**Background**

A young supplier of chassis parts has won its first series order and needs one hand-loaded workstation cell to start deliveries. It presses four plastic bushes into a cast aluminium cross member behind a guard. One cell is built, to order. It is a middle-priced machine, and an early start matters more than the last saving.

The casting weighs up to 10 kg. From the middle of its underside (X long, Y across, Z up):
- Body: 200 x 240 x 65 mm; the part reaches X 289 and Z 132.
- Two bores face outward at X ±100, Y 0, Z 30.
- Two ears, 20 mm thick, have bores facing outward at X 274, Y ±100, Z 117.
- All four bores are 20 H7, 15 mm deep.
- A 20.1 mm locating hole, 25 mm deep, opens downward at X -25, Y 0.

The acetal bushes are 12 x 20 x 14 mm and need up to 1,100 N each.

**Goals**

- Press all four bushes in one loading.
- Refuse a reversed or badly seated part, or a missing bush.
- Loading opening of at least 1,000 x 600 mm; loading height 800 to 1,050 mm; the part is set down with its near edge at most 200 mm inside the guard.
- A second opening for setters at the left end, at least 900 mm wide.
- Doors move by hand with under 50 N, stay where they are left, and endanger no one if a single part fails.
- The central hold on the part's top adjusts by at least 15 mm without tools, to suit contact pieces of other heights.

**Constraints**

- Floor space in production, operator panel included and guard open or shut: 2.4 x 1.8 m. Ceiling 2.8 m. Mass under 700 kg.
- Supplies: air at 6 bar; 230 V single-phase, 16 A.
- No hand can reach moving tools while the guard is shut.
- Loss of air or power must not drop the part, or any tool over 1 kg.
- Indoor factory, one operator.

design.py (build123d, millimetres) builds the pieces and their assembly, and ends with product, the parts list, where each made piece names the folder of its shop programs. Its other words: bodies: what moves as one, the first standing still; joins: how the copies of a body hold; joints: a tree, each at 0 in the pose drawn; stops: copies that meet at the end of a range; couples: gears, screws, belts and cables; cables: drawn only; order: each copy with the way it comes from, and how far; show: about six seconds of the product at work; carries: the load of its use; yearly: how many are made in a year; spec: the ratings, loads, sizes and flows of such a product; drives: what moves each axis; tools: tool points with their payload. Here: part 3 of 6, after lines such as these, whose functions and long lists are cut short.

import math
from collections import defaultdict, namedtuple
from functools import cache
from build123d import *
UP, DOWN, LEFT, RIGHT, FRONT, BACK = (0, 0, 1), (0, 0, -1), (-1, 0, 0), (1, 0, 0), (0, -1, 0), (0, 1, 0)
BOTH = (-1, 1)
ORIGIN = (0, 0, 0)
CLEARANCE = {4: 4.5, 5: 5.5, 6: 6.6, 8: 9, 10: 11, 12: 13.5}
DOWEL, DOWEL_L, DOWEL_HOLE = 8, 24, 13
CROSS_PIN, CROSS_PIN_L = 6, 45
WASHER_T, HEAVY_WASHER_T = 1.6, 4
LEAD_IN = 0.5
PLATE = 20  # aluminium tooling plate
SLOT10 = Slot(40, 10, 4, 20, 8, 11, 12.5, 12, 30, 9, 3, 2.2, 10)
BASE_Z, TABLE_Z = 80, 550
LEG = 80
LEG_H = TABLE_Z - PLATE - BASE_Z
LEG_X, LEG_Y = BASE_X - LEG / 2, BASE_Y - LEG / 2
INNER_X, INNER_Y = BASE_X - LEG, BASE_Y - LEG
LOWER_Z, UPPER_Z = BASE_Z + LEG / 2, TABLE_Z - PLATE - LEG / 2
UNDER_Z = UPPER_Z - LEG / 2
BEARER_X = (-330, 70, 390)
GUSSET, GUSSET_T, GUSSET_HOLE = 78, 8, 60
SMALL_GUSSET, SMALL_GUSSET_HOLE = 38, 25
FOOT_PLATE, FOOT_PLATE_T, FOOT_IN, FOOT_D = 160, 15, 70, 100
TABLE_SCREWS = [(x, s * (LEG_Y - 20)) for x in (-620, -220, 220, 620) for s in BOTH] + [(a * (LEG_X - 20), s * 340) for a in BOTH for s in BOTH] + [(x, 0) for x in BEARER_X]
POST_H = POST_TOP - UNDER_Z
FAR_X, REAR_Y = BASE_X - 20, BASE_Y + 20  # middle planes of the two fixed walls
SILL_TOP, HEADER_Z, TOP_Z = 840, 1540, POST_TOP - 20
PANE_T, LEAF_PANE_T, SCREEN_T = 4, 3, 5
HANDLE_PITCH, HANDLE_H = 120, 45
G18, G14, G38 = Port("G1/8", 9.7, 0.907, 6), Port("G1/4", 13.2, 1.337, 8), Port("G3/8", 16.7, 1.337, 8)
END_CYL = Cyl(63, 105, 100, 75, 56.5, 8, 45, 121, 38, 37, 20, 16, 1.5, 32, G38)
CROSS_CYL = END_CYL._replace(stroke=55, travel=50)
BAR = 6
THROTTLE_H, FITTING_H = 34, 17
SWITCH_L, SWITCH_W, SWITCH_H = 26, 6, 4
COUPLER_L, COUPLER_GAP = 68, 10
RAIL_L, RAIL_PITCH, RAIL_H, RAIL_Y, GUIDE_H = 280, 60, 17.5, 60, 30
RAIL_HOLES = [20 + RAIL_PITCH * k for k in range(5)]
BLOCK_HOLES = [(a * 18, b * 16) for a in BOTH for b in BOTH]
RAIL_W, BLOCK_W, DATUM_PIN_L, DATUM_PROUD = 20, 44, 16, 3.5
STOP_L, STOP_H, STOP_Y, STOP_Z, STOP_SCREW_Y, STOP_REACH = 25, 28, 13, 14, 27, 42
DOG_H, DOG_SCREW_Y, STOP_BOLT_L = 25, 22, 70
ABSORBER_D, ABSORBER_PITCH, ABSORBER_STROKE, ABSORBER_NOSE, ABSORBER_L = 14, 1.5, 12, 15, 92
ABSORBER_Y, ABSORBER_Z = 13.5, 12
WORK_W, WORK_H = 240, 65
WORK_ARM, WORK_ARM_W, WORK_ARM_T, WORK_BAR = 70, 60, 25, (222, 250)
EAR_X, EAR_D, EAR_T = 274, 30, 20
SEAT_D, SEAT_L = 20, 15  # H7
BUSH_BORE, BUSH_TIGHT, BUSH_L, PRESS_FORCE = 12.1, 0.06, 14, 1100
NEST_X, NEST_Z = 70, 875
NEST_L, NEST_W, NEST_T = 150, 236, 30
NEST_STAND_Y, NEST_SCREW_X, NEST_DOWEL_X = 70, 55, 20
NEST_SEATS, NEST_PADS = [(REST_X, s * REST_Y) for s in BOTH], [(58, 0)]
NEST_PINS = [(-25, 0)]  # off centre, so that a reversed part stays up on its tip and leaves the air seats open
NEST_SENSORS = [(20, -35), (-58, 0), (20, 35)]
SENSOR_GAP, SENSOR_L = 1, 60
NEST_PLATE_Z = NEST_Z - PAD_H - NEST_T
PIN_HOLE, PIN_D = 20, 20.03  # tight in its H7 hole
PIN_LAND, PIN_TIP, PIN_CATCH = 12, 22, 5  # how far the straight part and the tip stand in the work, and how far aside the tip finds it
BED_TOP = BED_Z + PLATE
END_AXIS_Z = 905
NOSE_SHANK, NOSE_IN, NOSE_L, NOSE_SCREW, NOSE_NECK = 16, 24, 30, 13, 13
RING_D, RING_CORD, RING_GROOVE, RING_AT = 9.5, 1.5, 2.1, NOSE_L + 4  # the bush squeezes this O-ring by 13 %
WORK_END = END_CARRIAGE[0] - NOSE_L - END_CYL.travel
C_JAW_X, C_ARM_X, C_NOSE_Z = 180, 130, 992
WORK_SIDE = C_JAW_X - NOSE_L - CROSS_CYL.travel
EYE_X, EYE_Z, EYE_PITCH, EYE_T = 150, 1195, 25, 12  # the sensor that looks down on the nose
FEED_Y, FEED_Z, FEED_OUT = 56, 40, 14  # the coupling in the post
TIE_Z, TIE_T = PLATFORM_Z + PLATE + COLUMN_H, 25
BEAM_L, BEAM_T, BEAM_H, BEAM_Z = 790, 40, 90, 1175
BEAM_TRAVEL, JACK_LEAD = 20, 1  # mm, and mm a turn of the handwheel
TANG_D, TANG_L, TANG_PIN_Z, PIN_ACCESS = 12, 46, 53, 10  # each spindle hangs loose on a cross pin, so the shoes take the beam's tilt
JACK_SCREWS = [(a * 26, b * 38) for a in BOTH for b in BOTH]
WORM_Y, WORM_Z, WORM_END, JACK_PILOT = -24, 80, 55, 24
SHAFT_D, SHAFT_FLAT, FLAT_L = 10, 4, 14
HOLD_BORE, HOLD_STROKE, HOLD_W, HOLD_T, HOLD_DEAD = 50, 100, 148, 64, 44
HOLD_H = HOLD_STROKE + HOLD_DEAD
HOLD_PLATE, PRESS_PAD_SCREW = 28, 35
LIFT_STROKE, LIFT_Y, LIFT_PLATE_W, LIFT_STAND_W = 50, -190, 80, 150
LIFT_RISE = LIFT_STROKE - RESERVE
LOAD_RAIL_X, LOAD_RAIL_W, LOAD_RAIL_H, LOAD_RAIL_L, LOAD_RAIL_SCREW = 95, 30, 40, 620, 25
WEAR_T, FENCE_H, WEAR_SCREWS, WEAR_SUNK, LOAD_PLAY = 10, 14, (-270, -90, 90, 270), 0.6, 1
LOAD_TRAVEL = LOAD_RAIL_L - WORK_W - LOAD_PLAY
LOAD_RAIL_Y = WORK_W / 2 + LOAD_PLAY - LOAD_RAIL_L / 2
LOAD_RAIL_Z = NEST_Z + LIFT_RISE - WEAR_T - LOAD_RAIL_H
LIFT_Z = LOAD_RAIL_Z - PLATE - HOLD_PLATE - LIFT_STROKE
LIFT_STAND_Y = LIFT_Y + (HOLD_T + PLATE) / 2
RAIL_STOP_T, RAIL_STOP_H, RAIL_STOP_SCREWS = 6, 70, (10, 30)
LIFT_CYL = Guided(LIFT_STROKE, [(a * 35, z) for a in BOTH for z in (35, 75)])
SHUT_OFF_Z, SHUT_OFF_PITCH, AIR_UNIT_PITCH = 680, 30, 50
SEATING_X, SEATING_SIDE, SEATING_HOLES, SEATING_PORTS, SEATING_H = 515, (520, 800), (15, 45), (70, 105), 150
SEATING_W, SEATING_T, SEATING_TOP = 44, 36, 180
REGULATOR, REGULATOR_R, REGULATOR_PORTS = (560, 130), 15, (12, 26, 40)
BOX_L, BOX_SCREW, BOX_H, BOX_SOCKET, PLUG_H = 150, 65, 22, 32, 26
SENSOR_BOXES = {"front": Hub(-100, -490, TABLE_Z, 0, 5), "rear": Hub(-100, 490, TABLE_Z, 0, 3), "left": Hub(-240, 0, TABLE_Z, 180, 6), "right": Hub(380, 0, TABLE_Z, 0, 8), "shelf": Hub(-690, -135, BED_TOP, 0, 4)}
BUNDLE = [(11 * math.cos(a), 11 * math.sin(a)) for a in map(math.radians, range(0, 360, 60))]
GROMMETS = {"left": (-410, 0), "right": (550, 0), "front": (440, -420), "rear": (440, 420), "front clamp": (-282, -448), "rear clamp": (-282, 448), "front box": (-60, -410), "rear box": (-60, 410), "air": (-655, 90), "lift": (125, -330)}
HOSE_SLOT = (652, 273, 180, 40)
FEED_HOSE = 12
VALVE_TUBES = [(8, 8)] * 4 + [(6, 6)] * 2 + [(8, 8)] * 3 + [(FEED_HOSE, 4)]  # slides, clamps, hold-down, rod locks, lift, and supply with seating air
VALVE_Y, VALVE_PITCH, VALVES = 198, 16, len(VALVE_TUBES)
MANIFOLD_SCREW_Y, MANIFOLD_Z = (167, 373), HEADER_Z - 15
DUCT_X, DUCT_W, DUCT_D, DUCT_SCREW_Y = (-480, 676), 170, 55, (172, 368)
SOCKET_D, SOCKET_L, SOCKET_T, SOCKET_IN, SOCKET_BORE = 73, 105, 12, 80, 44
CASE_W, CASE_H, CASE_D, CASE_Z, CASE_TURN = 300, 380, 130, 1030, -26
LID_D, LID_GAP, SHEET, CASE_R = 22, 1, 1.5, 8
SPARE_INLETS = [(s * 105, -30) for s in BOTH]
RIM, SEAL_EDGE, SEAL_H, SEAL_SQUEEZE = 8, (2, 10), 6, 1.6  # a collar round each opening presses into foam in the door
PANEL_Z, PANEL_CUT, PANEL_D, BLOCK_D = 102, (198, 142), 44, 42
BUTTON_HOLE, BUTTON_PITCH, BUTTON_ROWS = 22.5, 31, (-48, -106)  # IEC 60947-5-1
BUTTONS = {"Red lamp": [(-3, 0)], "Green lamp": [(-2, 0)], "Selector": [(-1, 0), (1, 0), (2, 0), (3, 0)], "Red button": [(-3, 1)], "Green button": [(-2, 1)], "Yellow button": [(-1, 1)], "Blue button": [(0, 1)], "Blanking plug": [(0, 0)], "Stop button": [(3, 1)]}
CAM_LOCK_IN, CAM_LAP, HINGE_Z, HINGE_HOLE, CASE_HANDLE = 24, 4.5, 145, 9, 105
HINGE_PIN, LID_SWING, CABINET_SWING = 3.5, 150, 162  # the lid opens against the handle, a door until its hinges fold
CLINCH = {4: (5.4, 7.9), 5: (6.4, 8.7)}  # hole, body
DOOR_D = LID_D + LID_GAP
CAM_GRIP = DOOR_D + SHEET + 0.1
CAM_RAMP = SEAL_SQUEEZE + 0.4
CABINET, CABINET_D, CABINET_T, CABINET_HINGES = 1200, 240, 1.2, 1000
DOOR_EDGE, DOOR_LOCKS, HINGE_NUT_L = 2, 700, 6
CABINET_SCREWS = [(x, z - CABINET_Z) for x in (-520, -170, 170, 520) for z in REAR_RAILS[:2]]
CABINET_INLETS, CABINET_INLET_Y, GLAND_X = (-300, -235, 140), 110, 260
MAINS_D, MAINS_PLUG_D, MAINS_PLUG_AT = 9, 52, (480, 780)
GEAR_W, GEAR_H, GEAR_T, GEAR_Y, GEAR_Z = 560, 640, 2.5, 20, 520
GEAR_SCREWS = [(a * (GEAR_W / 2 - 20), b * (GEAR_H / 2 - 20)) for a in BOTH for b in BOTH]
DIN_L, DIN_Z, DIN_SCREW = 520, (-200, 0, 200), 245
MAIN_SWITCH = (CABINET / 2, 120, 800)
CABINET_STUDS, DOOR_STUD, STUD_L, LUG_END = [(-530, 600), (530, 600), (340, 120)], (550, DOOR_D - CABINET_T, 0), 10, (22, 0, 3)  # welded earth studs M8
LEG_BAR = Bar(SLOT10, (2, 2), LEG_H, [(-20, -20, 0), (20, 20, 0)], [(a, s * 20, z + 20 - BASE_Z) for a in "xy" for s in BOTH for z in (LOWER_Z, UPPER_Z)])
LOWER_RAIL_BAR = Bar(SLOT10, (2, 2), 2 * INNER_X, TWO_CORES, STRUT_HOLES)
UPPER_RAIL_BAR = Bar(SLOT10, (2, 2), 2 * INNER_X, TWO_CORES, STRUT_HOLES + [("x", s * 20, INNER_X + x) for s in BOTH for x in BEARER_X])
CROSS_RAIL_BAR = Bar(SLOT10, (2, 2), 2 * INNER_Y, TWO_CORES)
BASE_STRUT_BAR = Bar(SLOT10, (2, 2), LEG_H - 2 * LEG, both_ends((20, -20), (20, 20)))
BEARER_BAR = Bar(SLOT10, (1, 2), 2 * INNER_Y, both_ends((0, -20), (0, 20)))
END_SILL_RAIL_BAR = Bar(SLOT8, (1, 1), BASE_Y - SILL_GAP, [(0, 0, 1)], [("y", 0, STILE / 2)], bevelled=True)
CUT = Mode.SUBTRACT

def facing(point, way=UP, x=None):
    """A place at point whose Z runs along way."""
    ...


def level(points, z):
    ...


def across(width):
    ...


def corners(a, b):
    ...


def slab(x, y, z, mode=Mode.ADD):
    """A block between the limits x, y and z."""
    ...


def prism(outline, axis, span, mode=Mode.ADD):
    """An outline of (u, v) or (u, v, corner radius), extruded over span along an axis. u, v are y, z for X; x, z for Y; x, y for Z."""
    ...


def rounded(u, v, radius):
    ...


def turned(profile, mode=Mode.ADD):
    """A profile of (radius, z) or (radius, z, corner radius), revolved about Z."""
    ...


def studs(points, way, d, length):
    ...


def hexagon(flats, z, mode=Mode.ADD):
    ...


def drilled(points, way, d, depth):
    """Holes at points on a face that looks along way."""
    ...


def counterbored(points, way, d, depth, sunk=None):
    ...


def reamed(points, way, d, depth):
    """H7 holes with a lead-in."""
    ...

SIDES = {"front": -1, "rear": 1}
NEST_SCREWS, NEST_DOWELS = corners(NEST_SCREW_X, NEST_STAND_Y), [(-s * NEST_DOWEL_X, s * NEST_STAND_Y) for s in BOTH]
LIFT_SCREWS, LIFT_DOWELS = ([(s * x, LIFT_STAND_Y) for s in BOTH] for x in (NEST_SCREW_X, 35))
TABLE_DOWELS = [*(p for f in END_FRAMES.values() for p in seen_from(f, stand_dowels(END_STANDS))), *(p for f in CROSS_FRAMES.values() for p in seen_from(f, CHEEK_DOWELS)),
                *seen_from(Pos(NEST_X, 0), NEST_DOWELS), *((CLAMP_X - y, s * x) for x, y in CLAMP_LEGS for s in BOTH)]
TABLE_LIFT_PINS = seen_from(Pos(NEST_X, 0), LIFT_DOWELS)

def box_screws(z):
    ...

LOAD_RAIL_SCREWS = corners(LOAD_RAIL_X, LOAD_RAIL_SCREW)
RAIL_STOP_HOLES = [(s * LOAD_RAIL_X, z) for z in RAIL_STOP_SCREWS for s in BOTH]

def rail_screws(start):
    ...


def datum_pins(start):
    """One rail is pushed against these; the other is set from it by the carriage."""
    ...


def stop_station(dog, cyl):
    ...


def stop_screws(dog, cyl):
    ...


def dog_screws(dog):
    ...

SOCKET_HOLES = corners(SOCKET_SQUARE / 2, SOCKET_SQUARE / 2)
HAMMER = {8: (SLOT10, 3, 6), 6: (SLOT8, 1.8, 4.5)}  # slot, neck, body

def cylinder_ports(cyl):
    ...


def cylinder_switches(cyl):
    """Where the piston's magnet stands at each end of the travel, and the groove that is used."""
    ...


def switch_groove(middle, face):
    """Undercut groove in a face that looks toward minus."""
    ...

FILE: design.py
def make_quick_exhaust():
    """Vents a rod lock at its port, through the side holes, as soon as the hose's pressure falls."""
    r = G14.d / 2
    with BuildPart() as part:
        turned([(0, -8), (r, -8), (r, 0), (8, 0), (8, 5), (9, 6), (9, 22), (6.5, 24), (6.5, THROTTLE_H), (0, THROTTLE_H)])
        hexagon(19, (0, 6))
        drilled([(0, 0, THROTTLE_H)], UP, G14.tube, 14)
        drilled([(0, 0, THROTTLE_H)], UP, G14.tube - 2, THROTTLE_H + 8)
        drilled([(9, 0, 13)], RIGHT, 4, 18)  # the shuttle seal is left out
    return part.part


def make_push_fitting():
    with BuildPart() as part:
        turned([(0, -5), (2.5, -5), (2.5, 0), (4, 0), (4, FITTING_H), (0, FITTING_H)])
        hexagon(8.5, (0, 5))
        drilled([(0, 0, FITTING_H)], UP, 4, 12)
        drilled([(0, 0, FITTING_H)], UP, 2, FITTING_H + 5)
    return part.part


def make_stroke_switch():
    """Two barbed lips snap into the groove."""
    with BuildPart() as part:
        slab(across(SWITCH_L), across(SWITCH_W), (0, SWITCH_H))
        prism([(u, -v) for u, v in switch_groove(0, 0)], "x", across(SWITCH_L))
        slab(across(SWITCH_L), across(SWITCH_W - 1.6), (-4, 1), CUT)
    return part.part


def make_rod_coupler():
    """Its stud points to -Z from the shoulder at z = 0."""
    with BuildPart() as part:
        turned([(0, -19), (8, -19), (8, 8), (18, 10), (18, 40), (11, 42), (0, 42)])
        hexagon(24, (0, 8))
        hexagon(24, (41, COUPLER_L))
        drilled([(0, 0, COUPLER_L)], UP, 16, 26)
    return part.part


def make_shock_absorber():
    # Its plunger, at z = 0, is drawn pushed home, 1 past the stop bolt; it springs out by its stroke
    with BuildPart() as part:
        turned([(0, 0), (5, 0), (5, -ABSORBER_NOSE), (ABSORBER_D / 2, -ABSORBER_NOSE), (ABSORBER_D / 2, -ABSORBER_L), (0, -ABSORBER_L)])
    return part.part


RAIL_HALF = [(10, 0), (10, 6), (7.5, 8.5), (7.5, 11), (10, 13.5), (10, 15.5), (8, RAIL_H)]


def make_guide_rail():
    with BuildPart() as part:
        prism(RAIL_HALF + [(-y, z) for y, z in RAIL_HALF[::-1]], "x", (0, RAIL_L))
        drilled([(x, 0, RAIL_H) for x in RAIL_HOLES], UP, 6, RAIL_H)
        drilled([(x, 0, RAIL_H) for x in RAIL_HOLES], UP, 9.5, 8.5)
    return part.part


def make_guide_block():
    track = [(y + 0.05, z + 0.05 * (z == RAIL_H)) for y, z in RAIL_HALF]
    with BuildPart() as part:
        slab(across(50.5), across(BLOCK_W), (4.6, GUIDE_H))
        slab(across(77.5), across(42), (5, GUIDE_H - 1))  # ball returns and wipers
        prism(track + [(-y, z) for y, z in track[::-1]], "x", across(80), CUT)
        drilled(level(BLOCK_HOLES, GUIDE_H), UP, 5, 7)
    return part.part


HOLD_GUIDES, HOLD_LOCK_PORT, HOLD_GROOVE = [(-56, 0), (56, 0)], (56, 20), -14


def guided_ports(cyl):
    return [(16, 12), (16, cyl.stroke + HOLD_DEAD - 12), HOLD_LOCK_PORT]


def guided_switches(cyl):
    return [(HOLD_GROOVE, HOLD_DEAD / 2 + z) for z in (0, cyl.stroke)]


def make_guided_cylinder(cyl):
    """The rods leave its face z = 0; ports and switch groove look to -Y."""
    front, height = -HOLD_T / 2, cyl.stroke + HOLD_DEAD
    with BuildPart() as part:
        prism(rounded(across(HOLD_W), across(HOLD_T), 4), "z", (0, height))
        drilled([(0, 0, 10)], DOWN, HOLD_BORE, cyl.stroke + 24)
        drilled([ORIGIN], DOWN, 20.1, 10)
        drilled(level(HOLD_GUIDES, 0), DOWN, 20.06, height)
        counterbored([(x, front, z) for x, z in cyl.screws], FRONT, 8, HOLD_T)
        drilled([(x, front, z) for x, z in guided_ports(cyl)], FRONT, G14.d, 10)
        prism(switch_groove(HOLD_GROOVE, front), "z", (6, height - 6), CUT)
    return part.part


def make_guided_ram(cyl):
    with BuildPart() as part:
        prism(rounded(across(HOLD_W - 2), across(HOLD_T - 4), 4), "z", (-HOLD_PLATE, -12))
        studs(level(HOLD_GUIDES, -12), UP, 20, HOLD_H + 10)
        studs([(0, 0, -12)], UP, 20, cyl.stroke + 22)
        studs([(0, 0, cyl.stroke + 10)], UP, HOLD_BORE - 0.1, 24)
        drilled([(s * PRESS_PAD_SCREW, 0, -HOLD_PLATE) for s in BOTH], DOWN, 8, 16)
    return part.part


def make_jack_housing():
    with BuildPart() as part:
        prism(rounded(across(66), across(92), 5), "z", (0, 8))
        turned([(0, -4), (JACK_PILOT / 2 - 0.03, -4), (JACK_PILOT / 2 - 0.03, 0), (22, 0), (22, 58), (28, 62), (28, 102), (24, 106), (0, 106)])
        studs([(-30, WORM_Y, WORM_Z)], RIGHT, 16, 60)
        studs([(-19, WORM_Y, WORM_Z)], RIGHT, 34, 38)
        drilled(level(JACK_SCREWS, 8), UP, CLEARANCE[6], 8)
        drilled([(0, 0, -4)], DOWN, 18.1, 104)
        drilled([(0, 0, 25)], DOWN, 26, BEAM_TRAVEL + 6)  # room of the spindle's stop collar
        drilled([(-30, WORM_Y, WORM_Z)], LEFT, SHAFT_D + 0.06, 60)
        drilled([(-14.1, WORM_Y, WORM_Z)], LEFT, 29.4, 28.2)
    return part.part


def make_jack_worm():
    with BuildPart() as part:
        studs([(-WORM_END, 0, 0)], RIGHT, SHAFT_D, 2 * WORM_END)
        studs([(-14, 0, 0)], RIGHT, 29, 28)
        for s in BOTH:
            slab((s * (WORM_END - 20), s * WORM_END), across(SHAFT_D), (SHAFT_FLAT, SHAFT_D), CUT)
    return part.part


def make_jack_spindle():
    foot = BEAM_Z + BEAM_H - TIE_Z - TIE_T
    with BuildPart() as part:
        turned([(0, foot - TANG_L), (TANG_D / 2 - 1, foot - TANG_L), (TANG_D / 2, foot - TANG_L + 1), (TANG_D / 2, foot), (9, foot), (9, 25 + BEAM_TRAVEL),
                (12.5, 25 + BEAM_TRAVEL), (12.5, 31 + BEAM_TRAVEL), (9, 31 + BEAM_TRAVEL), (9, 99), (0, 99)])
        drilled([(0, -TANG_D / 2, foot - BEAM_H + TANG_PIN_Z)], FRONT, CROSS_PIN + 0.2, TANG_D)
    return part.part


# ======================================================================== Bought air and electrical units
def make_part_sensor():
    with BuildPart() as part:
        turned([(0, 0), (5.2, 0), (5.2, -3), (6, -3), (6, -52), (4, -52), (4, -SENSOR_L), (0, -SENSOR_L)])
    return part.part


def make_bush_sensor():
    with BuildPart() as part:
        prism(rounded((-20, 7), (-8, EYE_PITCH + 8), 2), "z", across(EYE_T))
        drilled([(0, y, EYE_T / 2) for y in (0, EYE_PITCH)], UP, CLEARANCE[4], EYE_T)
    return part.part


def make_seating_switch():
    """Air enters below and leaves above: a ball in the upright bore rises to the sensor when it leaks past the workpiece."""
    with BuildPart() as part:
        prism(rounded(across(SEATING_W), across(SEATING_T), 4), "z", (0, SEATING_H - 30))
        studs([(0, 0, SEATING_H - 30)], UP, 34, 30)
        studs([(0, 0, SEATING_H)], UP, 18, SEATING_TOP - SEATING_H)
        drilled([(0, 0, 60)], DOWN, 11, SEATING_H - 65)
        drilled([(SEATING_W / 2, 0, z) for z in SEATING_PORTS], RIGHT, 4, SEATING_W / 2)
        drilled([(s * 15, 0, 0) for s in BOTH], DOWN, 6, 12)
        drilled([(0, SEATING_T / 2, z) for z in SEATING_HOLES], BACK, CLEARANCE[6], SEATING_T)
    return part.part


def make_gauge_regulator():
    with BuildPart() as part:
        turned([(0, -15), (5, -15), (5, 0), (REGULATOR_R, 0), (REGULATOR_R, 48), (11, 52), (6, 52), (6, 60), (10, 60), (10, 74), (0, 74)])
        drilled([(0, -REGULATOR_R, z) for z in REGULATOR_PORTS], FRONT, 4, REGULATOR_R)
        drilled([(0, 0, 44)], UP, 6, 36)
    return part.part


SOCKETS = [(x, y) for x in (-42, -14, 14, 42) for y in (-12, 12)]


def make_sensor_box():
    """Eight keyed M12 sockets; the trunk leaves at +X."""
    with BuildPart() as part:
        prism(rounded(across(BOX_L), across(52), 6), "z", (0, BOX_H))
        studs(level(SOCKETS, BOX_H), UP, 16, BOX_SOCKET - BOX_H)
        drilled(level(SOCKETS, BOX_SOCKET), UP, 12, 9)
        counterbored([(s * BOX_SCREW, 0, BOX_H) for s in BOTH], UP, 5, BOX_H, sunk=BOX_H - 6)
    return part.part


def make_sensor_plug():
    """M12, A-coded, to IEC 61076-2-101."""
    with BuildPart() as part:
        turned([(0, -7), (6, -7), (6, 0), (7.3, 0), (7.3, 10), (5.5, 12), (4, PLUG_H), (0, PLUG_H)])
    return part.part


def make_feed_through():
    with BuildPart() as part:
        studs([(0, 0, -PLATE - FEED_OUT)], UP, 12, PLATE + 2 * FEED_OUT)
        hexagon(16, (0, 4))
    return part.part


def make_cable_gland():
    with BuildPart() as part:
        turned([(MAINS_D / 2, -10), (10, -10), (10, 0), (11, 0), (11, 20), (7, 25), (MAINS_D / 2, 25)])
        hexagon(24, (0, 16))
        drilled([(0, 0, 25)], UP, MAINS_D, 35)
    return part.part


def make_multiple_gland():
    with BuildPart() as part:
        turned([(0, -10), (20, -10), (20, 0), (22, 0), (22, 24), (18, 30), (0, 30)])
        hexagon(46, (0, 18))
        drilled(level(BUNDLE, 30), UP, 7, 40)
    return part.part


def make_earth_lug():
    with BuildPart() as part:
        studs([ORIGIN], UP, 18, 1)
        slab((0, 14), across(7), (0, 1))
        studs([(12, 0, 3)], RIGHT, 5.5, 10)
        drilled([ORIGIN], DOWN, 8.4, 1)
    return part.part


def make_mains_plug():
    """IEC 60309, 16 A; its cord leaves at z = 0."""
    with BuildPart() as part:
        turned([(0, 0), (9, 0), (18, 25), (MAINS_PLUG_D / 2, 60), (MAINS_PLUG_D / 2, 90), (21.8, 90), (21.8, 125), (19, 125), (19, 90), (0, 90)])
        studs([(0, -8.75, 90), (-7.6, 4.4, 90), (7.6, 4.4, 90)], UP, 5, 30)
    return part.part


def valve_port(valve, row):
    return (HOSE_SLOT[0] + 8 - 16 * row, VALVE_Y + valve * VALVE_PITCH, MANIFOLD_Z)


def make_valve_manifold():
    """Its back lies on x = 0 and its outlets look down from z = 0; y as on the machine."""
    wall = FAR_X - 20
    with BuildPart() as part:
        slab((-8, 0), (MANIFOLD_SCREW_Y[0] - 12, MANIFOLD_SCREW_Y[1] + 12), (0, 40))
        slab((-90, 0), (VALVE_Y - 14, VALVE_Y + VALVES * VALVE_PITCH), (0, 45))
        for k in range(VALVES):
            slab((-85, -5), [VALVE_Y + k * VALVE_PITCH + y for y in across(VALVE_PITCH - 2)], (45, 95))
            for row, tube in enumerate(VALVE_TUBES[k]):
                drilled([Vector(valve_port(k, row)) - (wall, 0, MANIFOLD_Z)], DOWN, tube, 15)
        drilled([(0, y, HEADER_Z - MANIFOLD_Z) for y in MANIFOLD_SCREW_Y], RIGHT, CLEARANCE[8], 8)
    return part.part


AIR_IN, AIR_OUT, AIR_HEADS = (-25, -77, -95), (-25, 85, -58), [(-25, y, -16) for y in (-50, 0, 50)]


def make_air_service_unit():
    """Filter-regulator, soft-start dump valve and pressure switch on one bracket, whose holes lie on z = 0."""
    with BuildPart() as part:
        slab((-3, 0), across(AIR_UNIT_PITCH + 20), (-60, 10))
        for y in (-50, 0, 50):
            prism(rounded((-47, -3), (y - 22, y + 22), 6), "z", (-80, -36))
        studs([AIR_OUT], FRONT, 24, 170)
        studs([AIR_IN], UP, 14, 36)  # inlet elbow
        studs([(-25, 0, -80)], DOWN, 36, 62)  # bowl
        studs(AIR_HEADS, DOWN, 26, 20)
        studs([(-47, 0, -58)], LEFT, 36, 12)  # gauge
        drilled([(0, y, 0) for y in across(AIR_UNIT_PITCH)], RIGHT, CLEARANCE[6], 3)
        drilled([AIR_OUT], BACK, FEED_HOSE, 167)
        drilled([AIR_IN], DOWN, 8, 16)
        drilled([AIR_IN], DOWN, 6, 37)
    return part.part


def make_shut_off_valve():
    with BuildPart() as part:
        prism(rounded(across(46), across(70), 4), "z", (0, 26))
        prism(rounded(across(12), across(60), 4), "z", (26, 44))
        counterbored([(x, 0, 26) for x in across(SHUT_OFF_PITCH)], UP, 5, 26, sunk=20)
        drilled([(0, 35, 13)], BACK, 8, 70)
    return part.part


def inset(u, v, by, radius=0):
    """The outline that lies so far inside the limits u and v."""
    outline = rounded((u[0] + by, u[1] - by), (v[0] + by, v[1] - by), radius - by)
    return outline if radius > by else [p[:2] for p in outline]


def band(u, v, edges, axis, span, radius=0):
    """A closed wall between two distances from an outline."""
    for by, mode in zip(edges, (Mode.ADD, CUT)):
        prism(inset(u, v, by, radius), axis, span, mode)


# Holes in the walls as (way, place along the wall, height over the sheet's outside, diameter)
CASE_EDGE_HOLES = [(FRONT, 0, CASE_D / 2, SOCKET_BORE), *((FRONT, x, CASE_D / 2 + y, CLEARANCE[6]) for x, y in SOCKET_HOLES), *((FRONT, x, CASE_D / 2 - y, 20.5) for x, y in SPARE_INLETS),
                   *((way, y, CASE_HANDLE, CLEARANCE[6]) for way in (LEFT, RIGHT) for y in across(HANDLE_PITCH)), *((RIGHT, s * HINGE_Z, CASE_D - HINGE_HOLE, CLINCH[4][0]) for s in BOTH)]
LID_EDGE_HOLES = [(RIGHT, s * HINGE_Z, LID_D - HINGE_HOLE, CLINCH[4][0]) for s in BOTH]
BUTTON_AT = {name: [(column * BUTTON_PITCH, BUTTON_ROWS[row]) for column, row in spots] for name, spots in BUTTONS.items()}
CAM_LOCK_X = CAM_LOCK_IN - CASE_W / 2
LID_HOLES = [(x, -z) for spots in BUTTON_AT.values() for x, z in spots] + [(CAM_LOCK_X, 0)]
CASE_FACE = (across(CASE_W), across(CASE_H))


def pan(depth, holes):
    """Closed walls with round corners, standing on a sheet at z = 0."""
    prism(inset(*CASE_FACE, 0, CASE_R), "z", (0, depth))
    fillet(edges().group_by(Axis.Z)[0], SHEET)
    prism(inset(*CASE_FACE, SHEET, CASE_R), "z", (SHEET, depth), CUT)
    for way, along, z, d in holes:
        drilled([(way[0] * CASE_W / 2, along, z) if way[0] else (along, way[1] * CASE_H / 2, z)], way, d, SHEET)


def make_control_case():
    with BuildPart() as part:
        pan(CASE_D, CASE_EDGE_HOLES)
        band(*CASE_FACE, (0, RIM), "z", (CASE_D - SHEET, CASE_D), CASE_R)
        band(*CASE_FACE, (RIM - SHEET, RIM), "z", (CASE_D, CASE_D + DOOR_D - SHEET - SEAL_H + SEAL_SQUEEZE), CASE_R)
    return part.part


def make_control_lid():
    """Its face lies on z = 0, and +Y is down on the machine."""
    with BuildPart() as part:
        pan(LID_D, LID_EDGE_HOLES)
        slab(across(PANEL_CUT[0]), [y - PANEL_Z for y in across(PANEL_CUT[1])], (0, SHEET), CUT)
        drilled(level(LID_HOLES, 0), DOWN, BUTTON_HOLE, SHEET)
    return part.part


def make_lid_seal():
    with BuildPart() as part:
        band(*CASE_FACE, SEAL_EDGE, "z", (SHEET, SHEET + SEAL_H), CASE_R)
    return part.part


def make_blind_gland():
    with BuildPart() as part:
        turned([(0, -10), (10, -10), (10, 0), (11, 0), (11, 12), (8, 16), (0, 16)])
        hexagon(24, (0, 10))
    return part.part


def panel_catch(side):
    wall = side * (PANEL_CUT[0] - 1) / 2
    return [(wall, -SHEET - 5), (wall, -SHEET - 8), (wall - 0.6 * side, -SHEET - 8)]


def make_touch_panel():
    with BuildPart() as part:
        prism(rounded(across(214), across(158), 4), "z", (0, 6))
        slab(across(PANEL_CUT[0] - 1), across(PANEL_CUT[1] - 1), (-PANEL_D, 0))
        slab(across(184), across(146), (5, 6), CUT)
        for s in BOTH:
            prism(panel_catch(s), "y", across(60), CUT)
    return part.part


def make_panel_keypad():
    with BuildPart() as part:
        slab(across(184), across(146), (5, 6))
        slab(across(118), (-36, 52), (5, 6), CUT)
        for k in range(6):
            slab((19 * k - 55, 19 * k - 40), (-60, -45), (6, 7))
    return part.part


def make_panel_screen():
    with BuildPart() as part:
        slab(across(118), (-36, 52), (5, 5.8))
    return part.part


def make_panel_clamp_frame():
    with BuildPart() as part:
        slab(across(PANEL_CUT[0] + 12), across(PANEL_CUT[1] + 12), (-SHEET - 8, -SHEET))
        slab(across(PANEL_CUT[0] - 1), across(PANEL_CUT[1] - 1), (-SHEET - 8, -SHEET), CUT)
        for s in BOTH:
            prism(panel_catch(s), "y", across(60))
    return part.part

def make_operator(kind):
    """A 22 mm operator; z = 0 lies on its legend plate."""
    head = {"Stop": [(14, 0), (14, 14), (19, 17), (19, 26), (14, 31), (0, 32)], "Lamp": [(14.5, 0), (14.5, 5), (11, 11), (0, 12)], "Plug": [(14.5, 0), (14, 2), (0, 2)]}
    with BuildPart() as part:
        turned([(0, -18), (11, -18), (11, 0), *head.get(kind, [(14.5, 0), (14, 10), (12, 10), (12, 9), (0, 9)])])
        if kind == "Selector":
            slab(across(6), across(22), (9, 22))
    return part.part


def make_legend_plate():
    with BuildPart() as part:
        prism([(-15, -15, 14), (15, -15, 14), (15, 32, 1), (-15, 32, 1)], "z", (0, SHEET))
        drilled([ORIGIN], DOWN, BUTTON_HOLE, SHEET)
    return part.part


def make_stop_collar():
    with BuildPart() as part:
        turned([(BUTTON_HOLE / 2, 0), (29, 0), (29, SHEET), (BUTTON_HOLE / 2, SHEET)])
    return part.part


def make_contact_block():
    with BuildPart() as part:
        slab(across(29), across(40), (-BLOCK_D, 0))
        drilled([ORIGIN], UP, 22, 18)
    return part.part


def make_cam_lock():
    with BuildPart() as part:
        prism(rounded(across(28), across(32), 4), "z", (0, 4))
        studs([ORIGIN], DOWN, 22, 17)
        drilled([(0, 0, 4)], UP, 14.2, 3)
        drilled([(0, 0, 4)], UP, 10.1, 21)
    return part.part


def make_lock_spindle():
    with BuildPart() as part:
        turned([(0, 4), (7, 4), (7, 1), (5, 1), (5, -17.1), (7, -17.1), (7, -19), (5, -19), (5, -CAM_GRIP), (0, -CAM_GRIP)])
        slab(across(7), across(7), (-CAM_GRIP - 2.8, -CAM_GRIP))
        slab(across(2), across(14), (2, 4), CUT)
        drilled([(0, 0, -CAM_GRIP - 2.8)], DOWN, 4, 10)
    return part.part


def make_lock_cam():
    """Turns in behind the rim of the opening; its ramps draw the door onto the seal."""
    reach = CAM_LOCK_IN - RIM + CAM_LAP
    with BuildPart() as part:
        studs([(0, 0, -CAM_GRIP)], DOWN, 2 * reach, 3)
        slab((-reach, 8), across(16), (-CAM_GRIP - 3, 0), Mode.INTERSECT)
        slab(across(7.05), across(7.05), (-CAM_GRIP - 3, 0), CUT)
        for s in BOTH:
            prism([(8 * s, -CAM_GRIP), (2 * s, -CAM_GRIP), (8 * s, -CAM_GRIP - CAM_RAMP)], "x", (-reach, -9), CUT)
    return part.part


def make_panel_nut(d):
    with BuildPart() as part:
        hexagon(d + 5, (0, 6))
        drilled([ORIGIN], DOWN, d, 6)
    return part.part


HINGE_PITCH = 2 * HINGE_HOLE + LID_GAP


def hinge_leaf(side, knuckles):
    prism(rounded(sorted((side * HINGE_PIN, side * 16)), across(44), 1), "z", (0, 2.5))
    for start, end in knuckles:
        slab((0, side * 5), (start, end), (0.2, 1.8))
        studs([(0, start, HINGE_PIN)], BACK, 6, end - start)
    drilled([(side * HINGE_PITCH / 2, 0, 0)], DOWN, CLEARANCE[4], 2.5)


def make_fixed_leaf():
    with BuildPart() as part:
        hinge_leaf(1, [(-21, -8), (8, 21)])
        studs([(0, -8, HINGE_PIN)], BACK, 3, 16)
    return part.part


def make_moving_leaf():
    with BuildPart() as part:
        hinge_leaf(-1, [across(15.9)])
        drilled([(0, 8, HINGE_PIN)], BACK, 3.1, 16)
    return part.part


def hinge_seats(side, y, z):
    return [(side * CABINET / 2, y, z + h) for h in across(CABINET_HINGES)]


def hinge_nuts(side, y, z):
    studs(hinge_seats(side, y, z), (-side, 0, 0), 10, HINGE_NUT_L)
    drilled(hinge_seats(side, y, z), (side, 0, 0), 4, HINGE_NUT_L)


DOOR_FACE = ((DOOR_EDGE, CABINET / 2), across(CABINET))
DOOR_LOCK_AT = [(DOOR_EDGE + CAM_LOCK_IN, DOOR_D, z) for z in across(DOOR_LOCKS)]


def make_cabinet():
    """Its back lies on y = 0, against the cage; a centre post parts its two openings."""
    half, t = CABINET / 2, CABINET_T
    with BuildPart() as part:
        slab(across(CABINET), (0, CABINET_D), (0, CABINET))
        slab(across(CABINET - 2 * t), (t, CABINET_D - t), (t, CABINET - t), CUT)
        for s in BOTH:
            door = (sorted(s * x for x in DOOR_FACE[0]), (0, CABINET))
            band(*door, (RIM - t, RIM), "y", (CABINET_D - t, CABINET_D + DOOR_D - t - SEAL_H + SEAL_SQUEEZE))
        studs([(x, t, GEAR_Z + z) for x, z in GEAR_SCREWS], BACK, 16, GEAR_Y - t)
        drilled([(x, GEAR_Y, GEAR_Z + z) for x, z in GEAR_SCREWS], BACK, 8, 16)
        drilled([(x, 0, z) for x, z in CABINET_SCREWS], FRONT, CLEARANCE[8], t)
        drilled([(x, CABINET_INLET_Y, 0) for x in CABINET_INLETS], DOWN, 40.5, t)
        drilled([(GLAND_X, CABINET_INLET_Y, 0)], DOWN, 20.5, t)
        drilled([MAIN_SWITCH], RIGHT, BUTTON_HOLE, t)
        studs([(x, t, z) for x, z in CABINET_STUDS], BACK, 8, STUD_L)
        for s in BOTH:
            hinge_nuts(s, CABINET_D - HINGE_HOLE, CABINET / 2)
        for s in BOTH:  # lifting eyes
            studs([(s * (half - 25), CABINET_D - 40, CABINET)], UP, 24, 9)
            with Locations(facing((s * (half - 25), CABINET_D - 40, CABINET + 24), RIGHT)):
                Torus(16, 4.5)
    return part.part


def make_cabinet_door():
    with BuildPart() as part:
        prism(inset(*DOOR_FACE, 0), "y", (LID_GAP, DOOR_D))
        prism(inset(*DOOR_FACE, CABINET_T), "y", (0, DOOR_D - CABINET_T), CUT)
        drilled(DOOR_LOCK_AT, BACK, BUTTON_HOLE, CABINET_T)
        hinge_nuts(1, LID_GAP + HINGE_HOLE, 0)
        studs([DOOR_STUD], FRONT, 8, STUD_L)
    return part.part


def make_door_seal():
    with BuildPart() as part:
        band(*DOOR_FACE, SEAL_EDGE, "y", (DOOR_D - CABINET_T - SEAL_H, DOOR_D - CABINET_T))
    return part.part


def make_din_rail():
    """EN 60715, 35 x 7.5."""
    half = [(13.5, 0), (13.5, 6.5), (17.5, 6.5), (17.5, 7.5), (12.5, 7.5), (12.5, 1)]
    with BuildPart() as part:
        prism(half + [(-y, z) for y, z in half[::-1]], "x", across(DIN_L))
        drilled([(s * DIN_SCREW, 0, 0) for s in BOTH], DOWN, CLEARANCE[5], 1)
    return part.part


Module = namedtuple("Module", "rail x width height depth grams rating")
MODULES = {
    "Breaker": Module(2, -120, 36, 85, 70, 230, "circuit breaker 2-pole 230 V C6"),
    "Power supply": Module(2, -20, 60, 125, 125, 900, "power supply 230 V to 24 V 10 A"),
    "Fuse block": Module(2, 80, 36, 90, 80, 110, "electronic fuse 24 V, four channels of 4 A"),
    "Controller": Module(1, -30, 250, 100, 75, 900, "PLC 24 V, 32 inputs, 24 outputs 0.5 A"),
    "Input module": Module(1, 110, 30, 100, 75, 150, "PLC input module 24 V, 16 inputs"),
    "Safety relay": Module(1, 150, 45, 100, 115, 300, "two-channel safety relay 24 V 6 A"),
    "Terminal strip": Module(0, 20, 440, 60, 45, 790, "terminal strip 2.5 mm2, 82 ways, with earth terminals"),
}


def make_rail_module(module):
    """Its foot snaps over the rail's edges."""
    foot = [(17, 4.5), (17, 6.5), (17.5, 6.5), (17.5, 7.5)]
    with BuildPart() as part:
        slab(across(module.width), across(module.height), (4.5, module.depth - 12))
        slab(across(module.width), across(45), (module.depth - 12, module.depth))
        prism(foot + [(-y, z) for y, z in foot[::-1]], "x", across(module.width), CUT)
    return part.part


def make_workpiece():
    """The customer's cross member; its origin is the middle of its underside."""
    boss, axis, (near, far), top = C_NOSE_Z - NEST_Z, END_AXIS_Z - NEST_Z, WORK_BAR, WORK_H + WORK_ARM_T
    with BuildPart() as part:
        prism(rounded(across(2 * WORK_END), across(WORK_W), 12), "z", (0, WORK_H))
        half = [(WORK_ARM, WORK_ARM_W / 2, 8), (near, WORK_ARM_W / 2, 20), (near, WORK_SIDE - 2), (far, WORK_SIDE - 2)]
        prism(half + [(x, -y, *r) for x, y, *r in half[::-1]], "z", (WORK_H, top))
        for s, along, aside in ((-1, LEFT, FRONT), (1, RIGHT, BACK)):
            prism([(near, top), (far, top), (far, top + 5), (EAR_X + 4, boss - 13), (EAR_X - 8, boss + 11)], "y", sorted(s * (WORK_SIDE - y) for y in (2, EAR_T - 2)))
            studs([(EAR_X, s * (WORK_SIDE - EAR_T), boss)], aside, EAR_D, EAR_T)
            reamed([(s * WORK_END, 0, axis)], along, SEAT_D, SEAT_L)
            reamed([(EAR_X, s * WORK_SIDE, boss)], aside, SEAT_D, SEAT_L)
        reamed(level(NEST_PINS, 0), DOWN, PIN_HOLE + 0.1, PIN_TIP + 3)
    return part.part


def make_bush():
    """The customer's bush; z = 0 lies on the nose's shoulder."""
    bore, r = BUSH_BORE / 2, (SEAT_D + BUSH_TIGHT) / 2
    with BuildPart() as part:
        turned([(bore + LEAD_IN, 0), (r, 0), (r, BUSH_L - 1.5), (r - LEAD_IN, BUSH_L), (bore, BUSH_L), (bore, LEAD_IN)])
    return part.part


# ======================================================================== Where every copy lies, in the order of assembly
PLACES, BODIES, ORDER, JOINS = defaultdict(list), defaultdict(list, frame=[]), [], []
JOINTS, STOPS, COUPLES, DRIVES, TOOLS, CABLES = [], [], [], [], [], []


class Bench:
    """A frame of reference, the body that its pieces move with, and the steps that put them together."""

    def __init__(self, frame=Location(), body="frame", steps=ORDER):
        self.frame, self.body, self.steps = frame, body, steps

    def at(self, place=Location(), body=None):
        return Bench(self.frame * place, body or self.body, self.steps)

    def aside(self, place=Location(), body=None):
        """A sub-assembly that is built apart."""
        return Bench(self.frame * place, body or self.body, [])

    def point(self, point):
        return tuple(round(v, 3) for v in (self.frame * Pos(*point)).position)

    def way(self, way):
        return tuple(round(v, 6) for v in (self.frame * Pos(*way)).position - self.frame.position)

    def lay(self, piece, place, body=None):
        PLACES[piece].append(self.frame * place)
        name = f"{piece}-{len(PLACES[piece])}"
        BODIES[body or self.body].append(name)
        return name

    def step(self, names, way, travel, **more):
        self.steps.append({"put": names, "from": self.way(way), "travel": travel, **more})

    def put(self, piece, places, way=UP, travel=80):
        names = [self.lay(piece, place) for place in (places if isinstance(places, list) else [places])]
        self.step(names, way, travel)
        return names if isinstance(places, list) else names[0]

    def take(self, name, group, way=UP, travel=200):
        self.steps.append({"group": name, "steps": group.steps})
        self.step(["@" + name], way, travel)

    def plug(self, piece, points, way=UP, travel=40):
        """Round pieces that go in along their axes."""
        return self.put(piece, [facing(p, way) for p in points], way, travel)

    def screws(self, kind, d, length, points, way=UP, sunk=5):
        return self.plug(f"{kind} screw M{d}x{length}", points, way, length + sunk)

    def nuts(self, d, points, way, along):
        """Hammer nuts behind points on a profile's face, in slots that run along."""
        for p in points:
            seat = Vector(p) - Vector(way) * HAMMER[d][0].lip
            self.step([self.lay(f"Hammer nut M{d}", facing(seat, way, along))], way, 20, turn={"at": self.point(seat), "axis": self.way(way), "angle": 90})

    def dowels(self, points, hosts, way=UP):
        """Dowels, half sunk in their hosts' faces."""
        names = self.plug("Dowel", [Vector(p) - Vector(way) * (DOWEL_L / 2) for p in points], way)
        JOINS.extend([name, host, "press"] for name, host in zip(names, hosts))  # m6 in H7, both drawn at the nominal size

    def pin_pair(self, points, host, way=UP):
        """A dowel that places a piece, and a diamond pin that only clocks it: its lands stand square to the line between them."""
        first, second = map(Vector, points)
        self.dowels([first], [host], way)
        JOINS.append([self.put("Diamond pin", facing(second, way, second - first), way, 40), host, "press"])

    def screen(self, piece, holes):
        """A pane that lies on z = 0, under washers."""
        name = self.put(piece, Pos(0, 0, SCREEN_T / 2))
        self.plug("Washer", level(holes, SCREEN_T))
        self.screws("Button", 8, 16, level(holes, SCREEN_T + WASHER_T))
        return name

    def post_screws(self, points, way):
        """Screws through a post, on heavy washers that span its slot."""
        self.plug("Heavy washer", points, way)
        self.screws("Button", 8, 55, [Vector(p) + Vector(way) * HEAVY_WASHER_T for p in points], way)

    def member(self, piece, bar, place, way=UP, travel=POST_H):
        """A profile with its central screws started, slid into the slots of its neighbours."""
        group = self.aside(place)
        name = group.put(piece, Location())
        for end, out in enumerate((DOWN, UP)):
            if heads := [(x, y, end * bar.length + out[2] * bar.slot.lip) for x, y, at in bar.tapped if at == end]:
                if bar is END_SILL_RAIL_BAR:  # its head sits in a post's deeper slot
                    heads = [(0, 0, bar.length + SLOT10.lip)]
                group.plug("Central screw", heads, out) if bar.slot is SLOT10 else group.screws("Button", 8, 20, heads, out)
        self.take(name.lower().replace("-", " "), group, way, travel)
        return name

    def glaze(self, bay, place, way=UP, travel=POST_H):
        group = self.aside(place)
        name = group.put(bay + " pane", Location())
        group.steps.append({"put": [group.lay(bay + " gasket", Location())], "in_place": "wound"})
        self.take(name.lower().replace("-", " "), group, way, travel)


def lying(start, way):
    """A profile from start along way, with its section's Y up."""
    return facing(start, way, Vector(UP).cross(Vector(way)))


def standing(centre, way):
    """A pane or plate that faces way, with its Y up."""
    return lying(centre, way)


def joint(name, kind, bench, at, axis, span=None, on="frame", **more):
    JOINTS.append({"name": name, "type": kind, "on": on, "moves": name, "at": bench.point(at), "axis": bench.way(axis), **({"range": span} if span else {}), **more})


WORK_SEATED = {"lift": LIFT_RISE}


def air_drive(name, bench, axis, bore, stroke, pair, speed, travel=None, brake=False, **more):
    """It runs to the end of its stroke, or by travel to a stop bolt. A tenth of its force goes in friction."""
    force = BAR / 10 * math.pi * bore ** 2 / 4
    joint(name, "slide", bench, ORIGIN, axis, [0, travel or stroke], **more)
    STOPS.extend({"joint": name, "at": end, "between": pair} for end in ([0] if travel else [0, stroke]))
    DRIVES.append({"joint": name, "by": pair, "rated": round(0.9 * force), "peak": round(force), "speed": speed, "brake": brake})


def fit_gusset(bench, corner, flat, upright_way, large=True):
    """One flange runs along flat, the other along upright_way."""
    here = bench.at(facing(corner, upright_way, flat))
    hole, row = (GUSSET_HOLE, 20) if large else (SMALL_GUSSET_HOLE, 0)
    here.nuts(8, [(hole, row, 0)], UP, RIGHT)
    here.nuts(8, [(0, -row, hole)], RIGHT, UP)
    here.put("Gusset" if large else "Small gusset", Location(), (0.707, 0, 0.707), 60)
    here.screws("Button", 8, 20, [(hole, row, GUSSET_T)], sunk=40)
    here.screws("Button", 8, 20, [(GUSSET_T, -row, hole)], RIGHT, sunk=40)


def build_base(cell):
    for side, s in SIDES.items():
        ladder = cell.aside(Pos(0, s * LEG_Y))
        ladder.member("Lower rail", LOWER_RAIL_BAR, lying((-INNER_X, 0, LOWER_Z), RIGHT))
        ladder.member("Base strut", BASE_STRUT_BAR, Pos(0, 0, BASE_Z + LEG), RIGHT, 800)
        ladder.member("Upper rail", UPPER_RAIL_BAR, lying((-INNER_X, 0, UPPER_Z), RIGHT), RIGHT, 1500)
        cell.take(f"{side} ladder", ladder, RIGHT, 1500)
        if s < 0:
            for x in BEARER_X:
                cell.member("Bearer", BEARER_BAR, lying((x, -INNER_Y, UPPER_Z), BACK), RIGHT, 1200)
    cell.put("Leg", [Pos(x, y, BASE_Z) * Rot(Z=0 if x * y > 0 else 90) for x, y in corners(LEG_X, LEG_Y)], UP, LEG_H + 20)
    for z in (LOWER_Z, UPPER_Z):
        for s in BOTH:
            cell.member("Cross rail", CROSS_RAIL_BAR, lying((s * LEG_X, -INNER_Y, z), BACK), UP, LEG_H + 20)
    for (a, b), turn in zip(corners(1, 1), (0, -90, 90, 180)):
        for z, way in ((BASE_Z + LEG, UP), (UNDER_Z, DOWN)):
            fit_gusset(cell, (a * INNER_X, b * LEG_Y, z), (-a, 0, 0), way)
            fit_gusset(cell, (a * LEG_X, b * INNER_Y, z), (0, -b, 0), way)
        foot = cell.at(Pos(a * LEG_X, b * LEG_Y, BASE_Z) * Rot(Z=turn))
        foot.put("Foot plate", Location(), DOWN)
        foot.screws("Cap", 12, 40, [(x, y, -FOOT_PLATE_T) for x, y, _ in LEG_BAR.tapped], DOWN)
        spindle = foot.aside(Pos(FOOT_IN, FOOT_IN))
        name = spindle.put("Levelling foot", Pos(0, 0, -BASE_Z))
        spindle.put("Foot nut", Pos(0, 0, -FOOT_PLATE_T - 8))
        foot.take(name.lower().replace("-", " "), spindle, DOWN, 80)
    for x, y in TABLE_SCREWS:
        cell.nuts(8, [(x, y, TABLE_Z - PLATE)], UP, RIGHT if abs(y) > INNER_Y else BACK)
    cell.put("Table", Pos(0, 0, TABLE_Z - PLATE))
    cell.screws("Countersunk", 8, 30, level(TABLE_SCREWS, TABLE_Z))
    cell.dowels(level(TABLE_DOWELS, TABLE_Z), ["Table-1"] * len(TABLE_DOWELS))
    cell.pin_pair(level(TABLE_LIFT_PINS, TABLE_Z), "Table-1")
    JOINS.extend([name, "Table-1", "press"] for name in cell.plug("Grommet", level(GROMMETS.values(), TABLE_Z)) + cell.plug("Slot grommet", [(*HOSE_SLOT[:2], TABLE_Z)]))


def fit_duct(cell):
    cell.nuts(8, [(x, y, UNDER_Z) for x in BEARER_X[::2] for y in DUCT_SCREW_Y], DOWN, BACK)
    cell.put("Cable duct", Pos(0, 0, UNDER_Z), DOWN, 400)
    cell.screws("Button", 8, 12, [(x, y, UNDER_Z - 1) for x in BEARER_X[::2] for y in DUCT_SCREW_Y], DOWN)


def bolt_to_table(bench, points):
    bench.screws("Cap", 10, 40, level(points, TABLE_Z - PLATE), DOWN)


def box_place(hub):
    return Pos(hub.x, hub.y, hub.z) * Rot(Z=hub.turn)


def fit_sensor_boxes(cell, z):
    hubs = [hub for hub in SENSOR_BOXES.values() if hub.z == z]
    cell.put("Sensor box", [box_place(hub) for hub in hubs])
    cell.screws("Cap", 5, 16, level(box_screws(z), z + 6), sunk=20)
    cell.put("Sensor plug", [box_place(hub) * Pos(x, y, BOX_SOCKET) for hub in hubs for x, y in SOCKETS[:hub.plugs]])


def build_nest(cell):
    nest, top = cell.aside(Pos(NEST_X, 0)), NEST_PLATE_Z + NEST_T
    stands = nest.put("Nest stand", [Pos(0, s * NEST_STAND_Y, TABLE_Z) * Rot(Z=90 * s) for s in BOTH])
    nest.dowels(level(NEST_DOWELS, NEST_PLATE_Z), stands)
    plate = nest.put("Nest plate", Pos(0, 0, NEST_PLATE_Z))
    nest.screws("Cap", 10, 40, level(NEST_SCREWS, top - 11))
    JOINS.extend([name, plate, "press"] for name in nest.plug("Locating pin", level(NEST_PINS, top)))
    JOINS.extend([name, plate, "glue"] for name in nest.plug("Air seat", level(NEST_SEATS, top)))
    nest.plug("Push fitting", level(NEST_SEATS, NEST_PLATE_Z), DOWN)
    nest.plug("Contact pad", level(NEST_PADS, top))
    nest.screws("Cap", 5, 12, level(NEST_PADS, NEST_Z - 6))
    nest.put("Part sensor", [Pos(x, y, NEST_Z - SENSOR_GAP) for x, y in NEST_SENSORS])
    nest.plug("Fine nut M12", level(NEST_SENSORS, NEST_PLATE_Z), DOWN)
    cell.take("nest", nest)
    bolt_to_table(cell.at(Pos(NEST_X, 0)), NEST_SCREWS)


def fit_guided(bench, kind, name, cyl, out=0):
    """A guided cylinder with its ram so far out. Its working ports are throttled; its rod lock vents at once."""
    pair, (*ports, lock) = [bench.lay(f"{kind} cylinder", Location()), bench.lay(f"{kind} ram", Pos(0, 0, -out), name)], [(x, -HOLD_T / 2, z) for x, z in guided_ports(cyl)]
    bench.step(pair, FRONT, 80)
    bench.screws("Cap", 8, 70, [(x, 9 - HOLD_T / 2, z) for x, z in cyl.screws], FRONT)
    bench.plug("Guided throttle", ports, FRONT)
    bench.plug("Quick exhaust", [lock], FRONT)
    return pair


def fit_guided_switches(bench, barrel, cyl):
    JOINS.extend([switch, barrel, "snap"] for switch in bench.put("Stroke switch", [facing((x, -HOLD_T / 2, z), FRONT, UP) for x, z in guided_switches(cyl)], FRONT))


LIFT_PLACE = Pos(0, LIFT_Y, LIFT_Z) * Rot(Y=180)


def build_lift(cell):
    unit = cell.aside(Pos(NEST_X, 0))
    unit.put("Lift stand", Pos(0, LIFT_STAND_Y, TABLE_Z))
    drive = unit.at(LIFT_PLACE)
    pair = fit_guided(drive, "Lift", "lift", LIFT_CYL, LIFT_STROKE)
    air_drive("lift", drive, UP, HOLD_BORE, LIFT_STROKE, pair, 100, brake=True)
    cell.take("lift drive", unit, UP, 400)
    bolt_to_table(cell.at(unit.frame), LIFT_SCREWS)
    fit_guided_switches(cell.at(drive.frame), pair[0], LIFT_CYL)
    table = cell.aside(Pos(NEST_X, 0, LOAD_RAIL_Z), "lift")
    plate = table.put("Lift plate", Pos(0, LIFT_Y, -PLATE))
    table.put("Loading rail", [Pos(s * LOAD_RAIL_X, LOAD_RAIL_Y) for s in BOTH])
    table.screws("Cap", 8, 35, [(x, LIFT_Y + y, -PLATE) for x, y in LOAD_RAIL_SCREWS], DOWN)
    table.put("Wear strip", [Pos(s * LOAD_RAIL_X, LOAD_RAIL_Y, LOAD_RAIL_H) * Rot(Z=90 - 90 * s) for s in BOTH])
    table.screws("Countersunk", 4, 20, [(s * LOAD_RAIL_X, LOAD_RAIL_Y + y, LOAD_RAIL_H + WEAR_T - WEAR_SUNK) for s in BOTH for y in WEAR_SCREWS], sunk=25)
    for s, way in zip(BOTH, (FRONT, BACK)):
        end = table.at(standing((0, LOAD_RAIL_Y + s * LOAD_RAIL_L / 2, 0), way))
        end.put("Rail stop", Location())
        end.screws("Button", 6, 16, level(RAIL_STOP_HOLES, RAIL_STOP_T))
    cell.take("loading rails", table)
    cell.at(table.frame, "lift").screws("Cap", 8, 35, [(s * PRESS_PAD_SCREW, LIFT_Y, 0) for s in BOTH])
    TOOLS.append({"on": plate, "at": (NEST_X, 0, NEST_Z + LIFT_RISE), "payload_kg": 10})


def load_work(cell):
    """The work is set on the rails' front ends, just inside the side door, and pushed in to the rear stop."""
    at = (NEST_X, 0, NEST_Z + LIFT_RISE)
    work = cell.lay("Workpiece", Pos(*at), "workpiece")
    cell.steps.append({"put": [work], "path": [(0, LOAD_PLAY - LOAD_TRAVEL, 0), (0, 0, 30), (0, -400, 0)]})
    joint("workpiece", "slide", cell, at, FRONT, [-LOAD_PLAY, LOAD_TRAVEL], on="lift", lifts_off=True, holds_by="hand")
    STOPS.extend({"joint": "workpiece", "at": end, "between": [work, f"Rail stop-{k}"]} for k, end in enumerate((LOAD_TRAVEL, -LOAD_PLAY), 1))


def fit_cylinder(bench, name, kind, cyl, speed, travel=None):
    """The cylinder with its rod and throttles; the bench's origin is its front face."""
    pair = [bench.lay(f"{kind} cylinder", Location()), bench.lay(f"{kind} piston rod", Location(), name)]
    bench.step(pair, RIGHT, 100)
    bench.plug(f"{kind} throttle", [(x, 0, -cyl.side / 2) for x in cylinder_ports(cyl)], DOWN)
    air_drive(name, bench, LEFT, cyl.bore, cyl.stroke, pair, speed, travel, after=WORK_SEATED)
    return pair[0]


def fit_switches(bench, barrel, cyl):
    JOINS.extend([switch, barrel, "snap"] for switch in bench.plug("Stroke switch", level(cylinder_switches(cyl), -cyl.side / 2), DOWN))


def build_slide_drive(bench, name, kind, cyl, wall):
    bench.put(wall, Location() if cyl is CROSS_CYL else Pos(0, 0, BED_TOP - END_AXIS_Z))
    fit_switches(bench, fit_cylinder(bench, name, kind, cyl, 200, cyl.travel), cyl)
    bench.screws("Cap", 8, 25, [(9 - PLATE, y, z) for y, z in corners(cyl.square / 2, cyl.square / 2)], LEFT)
    rod, seat = bench.at(body=name), -cyl.reach - COUPLER_GAP
    rod.put("Rod nut M16", facing((seat, 0, 0), RIGHT), LEFT)
    rod.put("Rod coupler", facing((seat - COUPLER_L, 0, 0), RIGHT), LEFT)


def fit_stop_bolt(face, thickness):
    """Sets the pressing depth, with 5 of stroke in reserve; head and lock nut lie on a face that a spanner reaches."""
    bolt = face.aside()
    name = bolt.put("Stop bolt", Pos(0, 0, STOP_BOLT_L - thickness - STOP_REACH + STOP_L / 2))
    bolt.put("Stop nut M10", Location(), DOWN)
    face.take(name.lower().replace("-", " "), bolt, UP, 80)
    return name


def fit_guides(unit, name, deck, z, rail_x, blocks, dog, cyl):
    """Rails, ball blocks and the stop between them, on a deck whose top lies at z."""
    JOINS.extend([pin, deck, "press"] for pin in unit.plug("Datum pin", level(datum_pins(rail_x), z + DATUM_PROUD - DATUM_PIN_L)))
    for s in BOTH:
        unit.step([unit.lay("Guide rail", Pos(rail_x, s * RAIL_Y, z))], UP, 60)
    unit.screws("Cap", 5, 20, level(rail_screws(rail_x), z + RAIL_H - 8.5))
    for x in blocks[::-1]:
        unit.at(body=name).put("Guide block", [Pos(x, s * RAIL_Y, z) for s in BOTH], LEFT, RAIL_L + 40)
    stop = unit.aside(Pos(stop_station(dog, cyl), 0, z))
    anvil = stop.put("Stop block", Location())
    if cyl is END_CYL:
        anvil = fit_stop_bolt(stop.at(facing((-STOP_L / 2, -STOP_Y, STOP_Z), LEFT)), STOP_L)
    stop.plug("Shock absorber", [(STOP_REACH - 1, ABSORBER_Y, ABSORBER_Z)], RIGHT, 90)
    stop.put("Absorber nut", facing((-STOP_L / 2, ABSORBER_Y, ABSORBER_Z), LEFT, UP), LEFT)
    unit.take(f"{name} stop", stop)
    unit.screws("Cap", 8, 35, level(stop_screws(dog, cyl), z + STOP_H - 9))
    return anvil


def fit_dog(carriage, x, z, anvil, cyl):
    dog = carriage.put("Dog", Pos(x, 0, z), DOWN)
    carriage.screws("Cap", 8, 30, level(dog_screws(x), z - DOG_H + 9), DOWN)
    if cyl is CROSS_CYL:  # its stop block lies under the carriage
        dog = fit_stop_bolt(carriage.at(facing((x + PLATE / 2, 0, z - GUIDE_H + STOP_Z), RIGHT)), PLATE)
    STOPS.append({"joint": carriage.body, "at": cyl.travel, "between": [dog, anvil]})


def fit_nose(carriage, mouth, side, screw, cyl):
    here, name = carriage.at(facing(mouth, LEFT)), carriage.body.replace("slide", "bush")
    tip = here.aside()
    nose, ring = tip.put("Nose", Location()), tip.lay("Nose ring", Pos(0, 0, RING_AT))
    tip.steps.append({"put": [ring], "in_place": "opened"})
    here.take(nose.lower().replace("-", " "), tip, UP, 40)
    carriage.screws("Set", 6, screw, [Vector(mouth) + (NOSE_SCREW, 0, 0) + Vector(side) * (NOSE_NECK / 2 + screw)], side)
    TOOLS.append({"on": nose, "at": here.point((0, 0, NOSE_L)), "payload_kg": 0.5})
    bush = Bench(here.frame, name, LOADING).put("Bush", Pos(0, 0, NOSE_L), UP, cyl.travel - 30)
    joint(name, "slide", here, (0, 0, NOSE_L), UP, [0, cyl.travel], on=carriage.body, comes_out=True, holds_by=[ring, bush], after=WORK_SEATED)
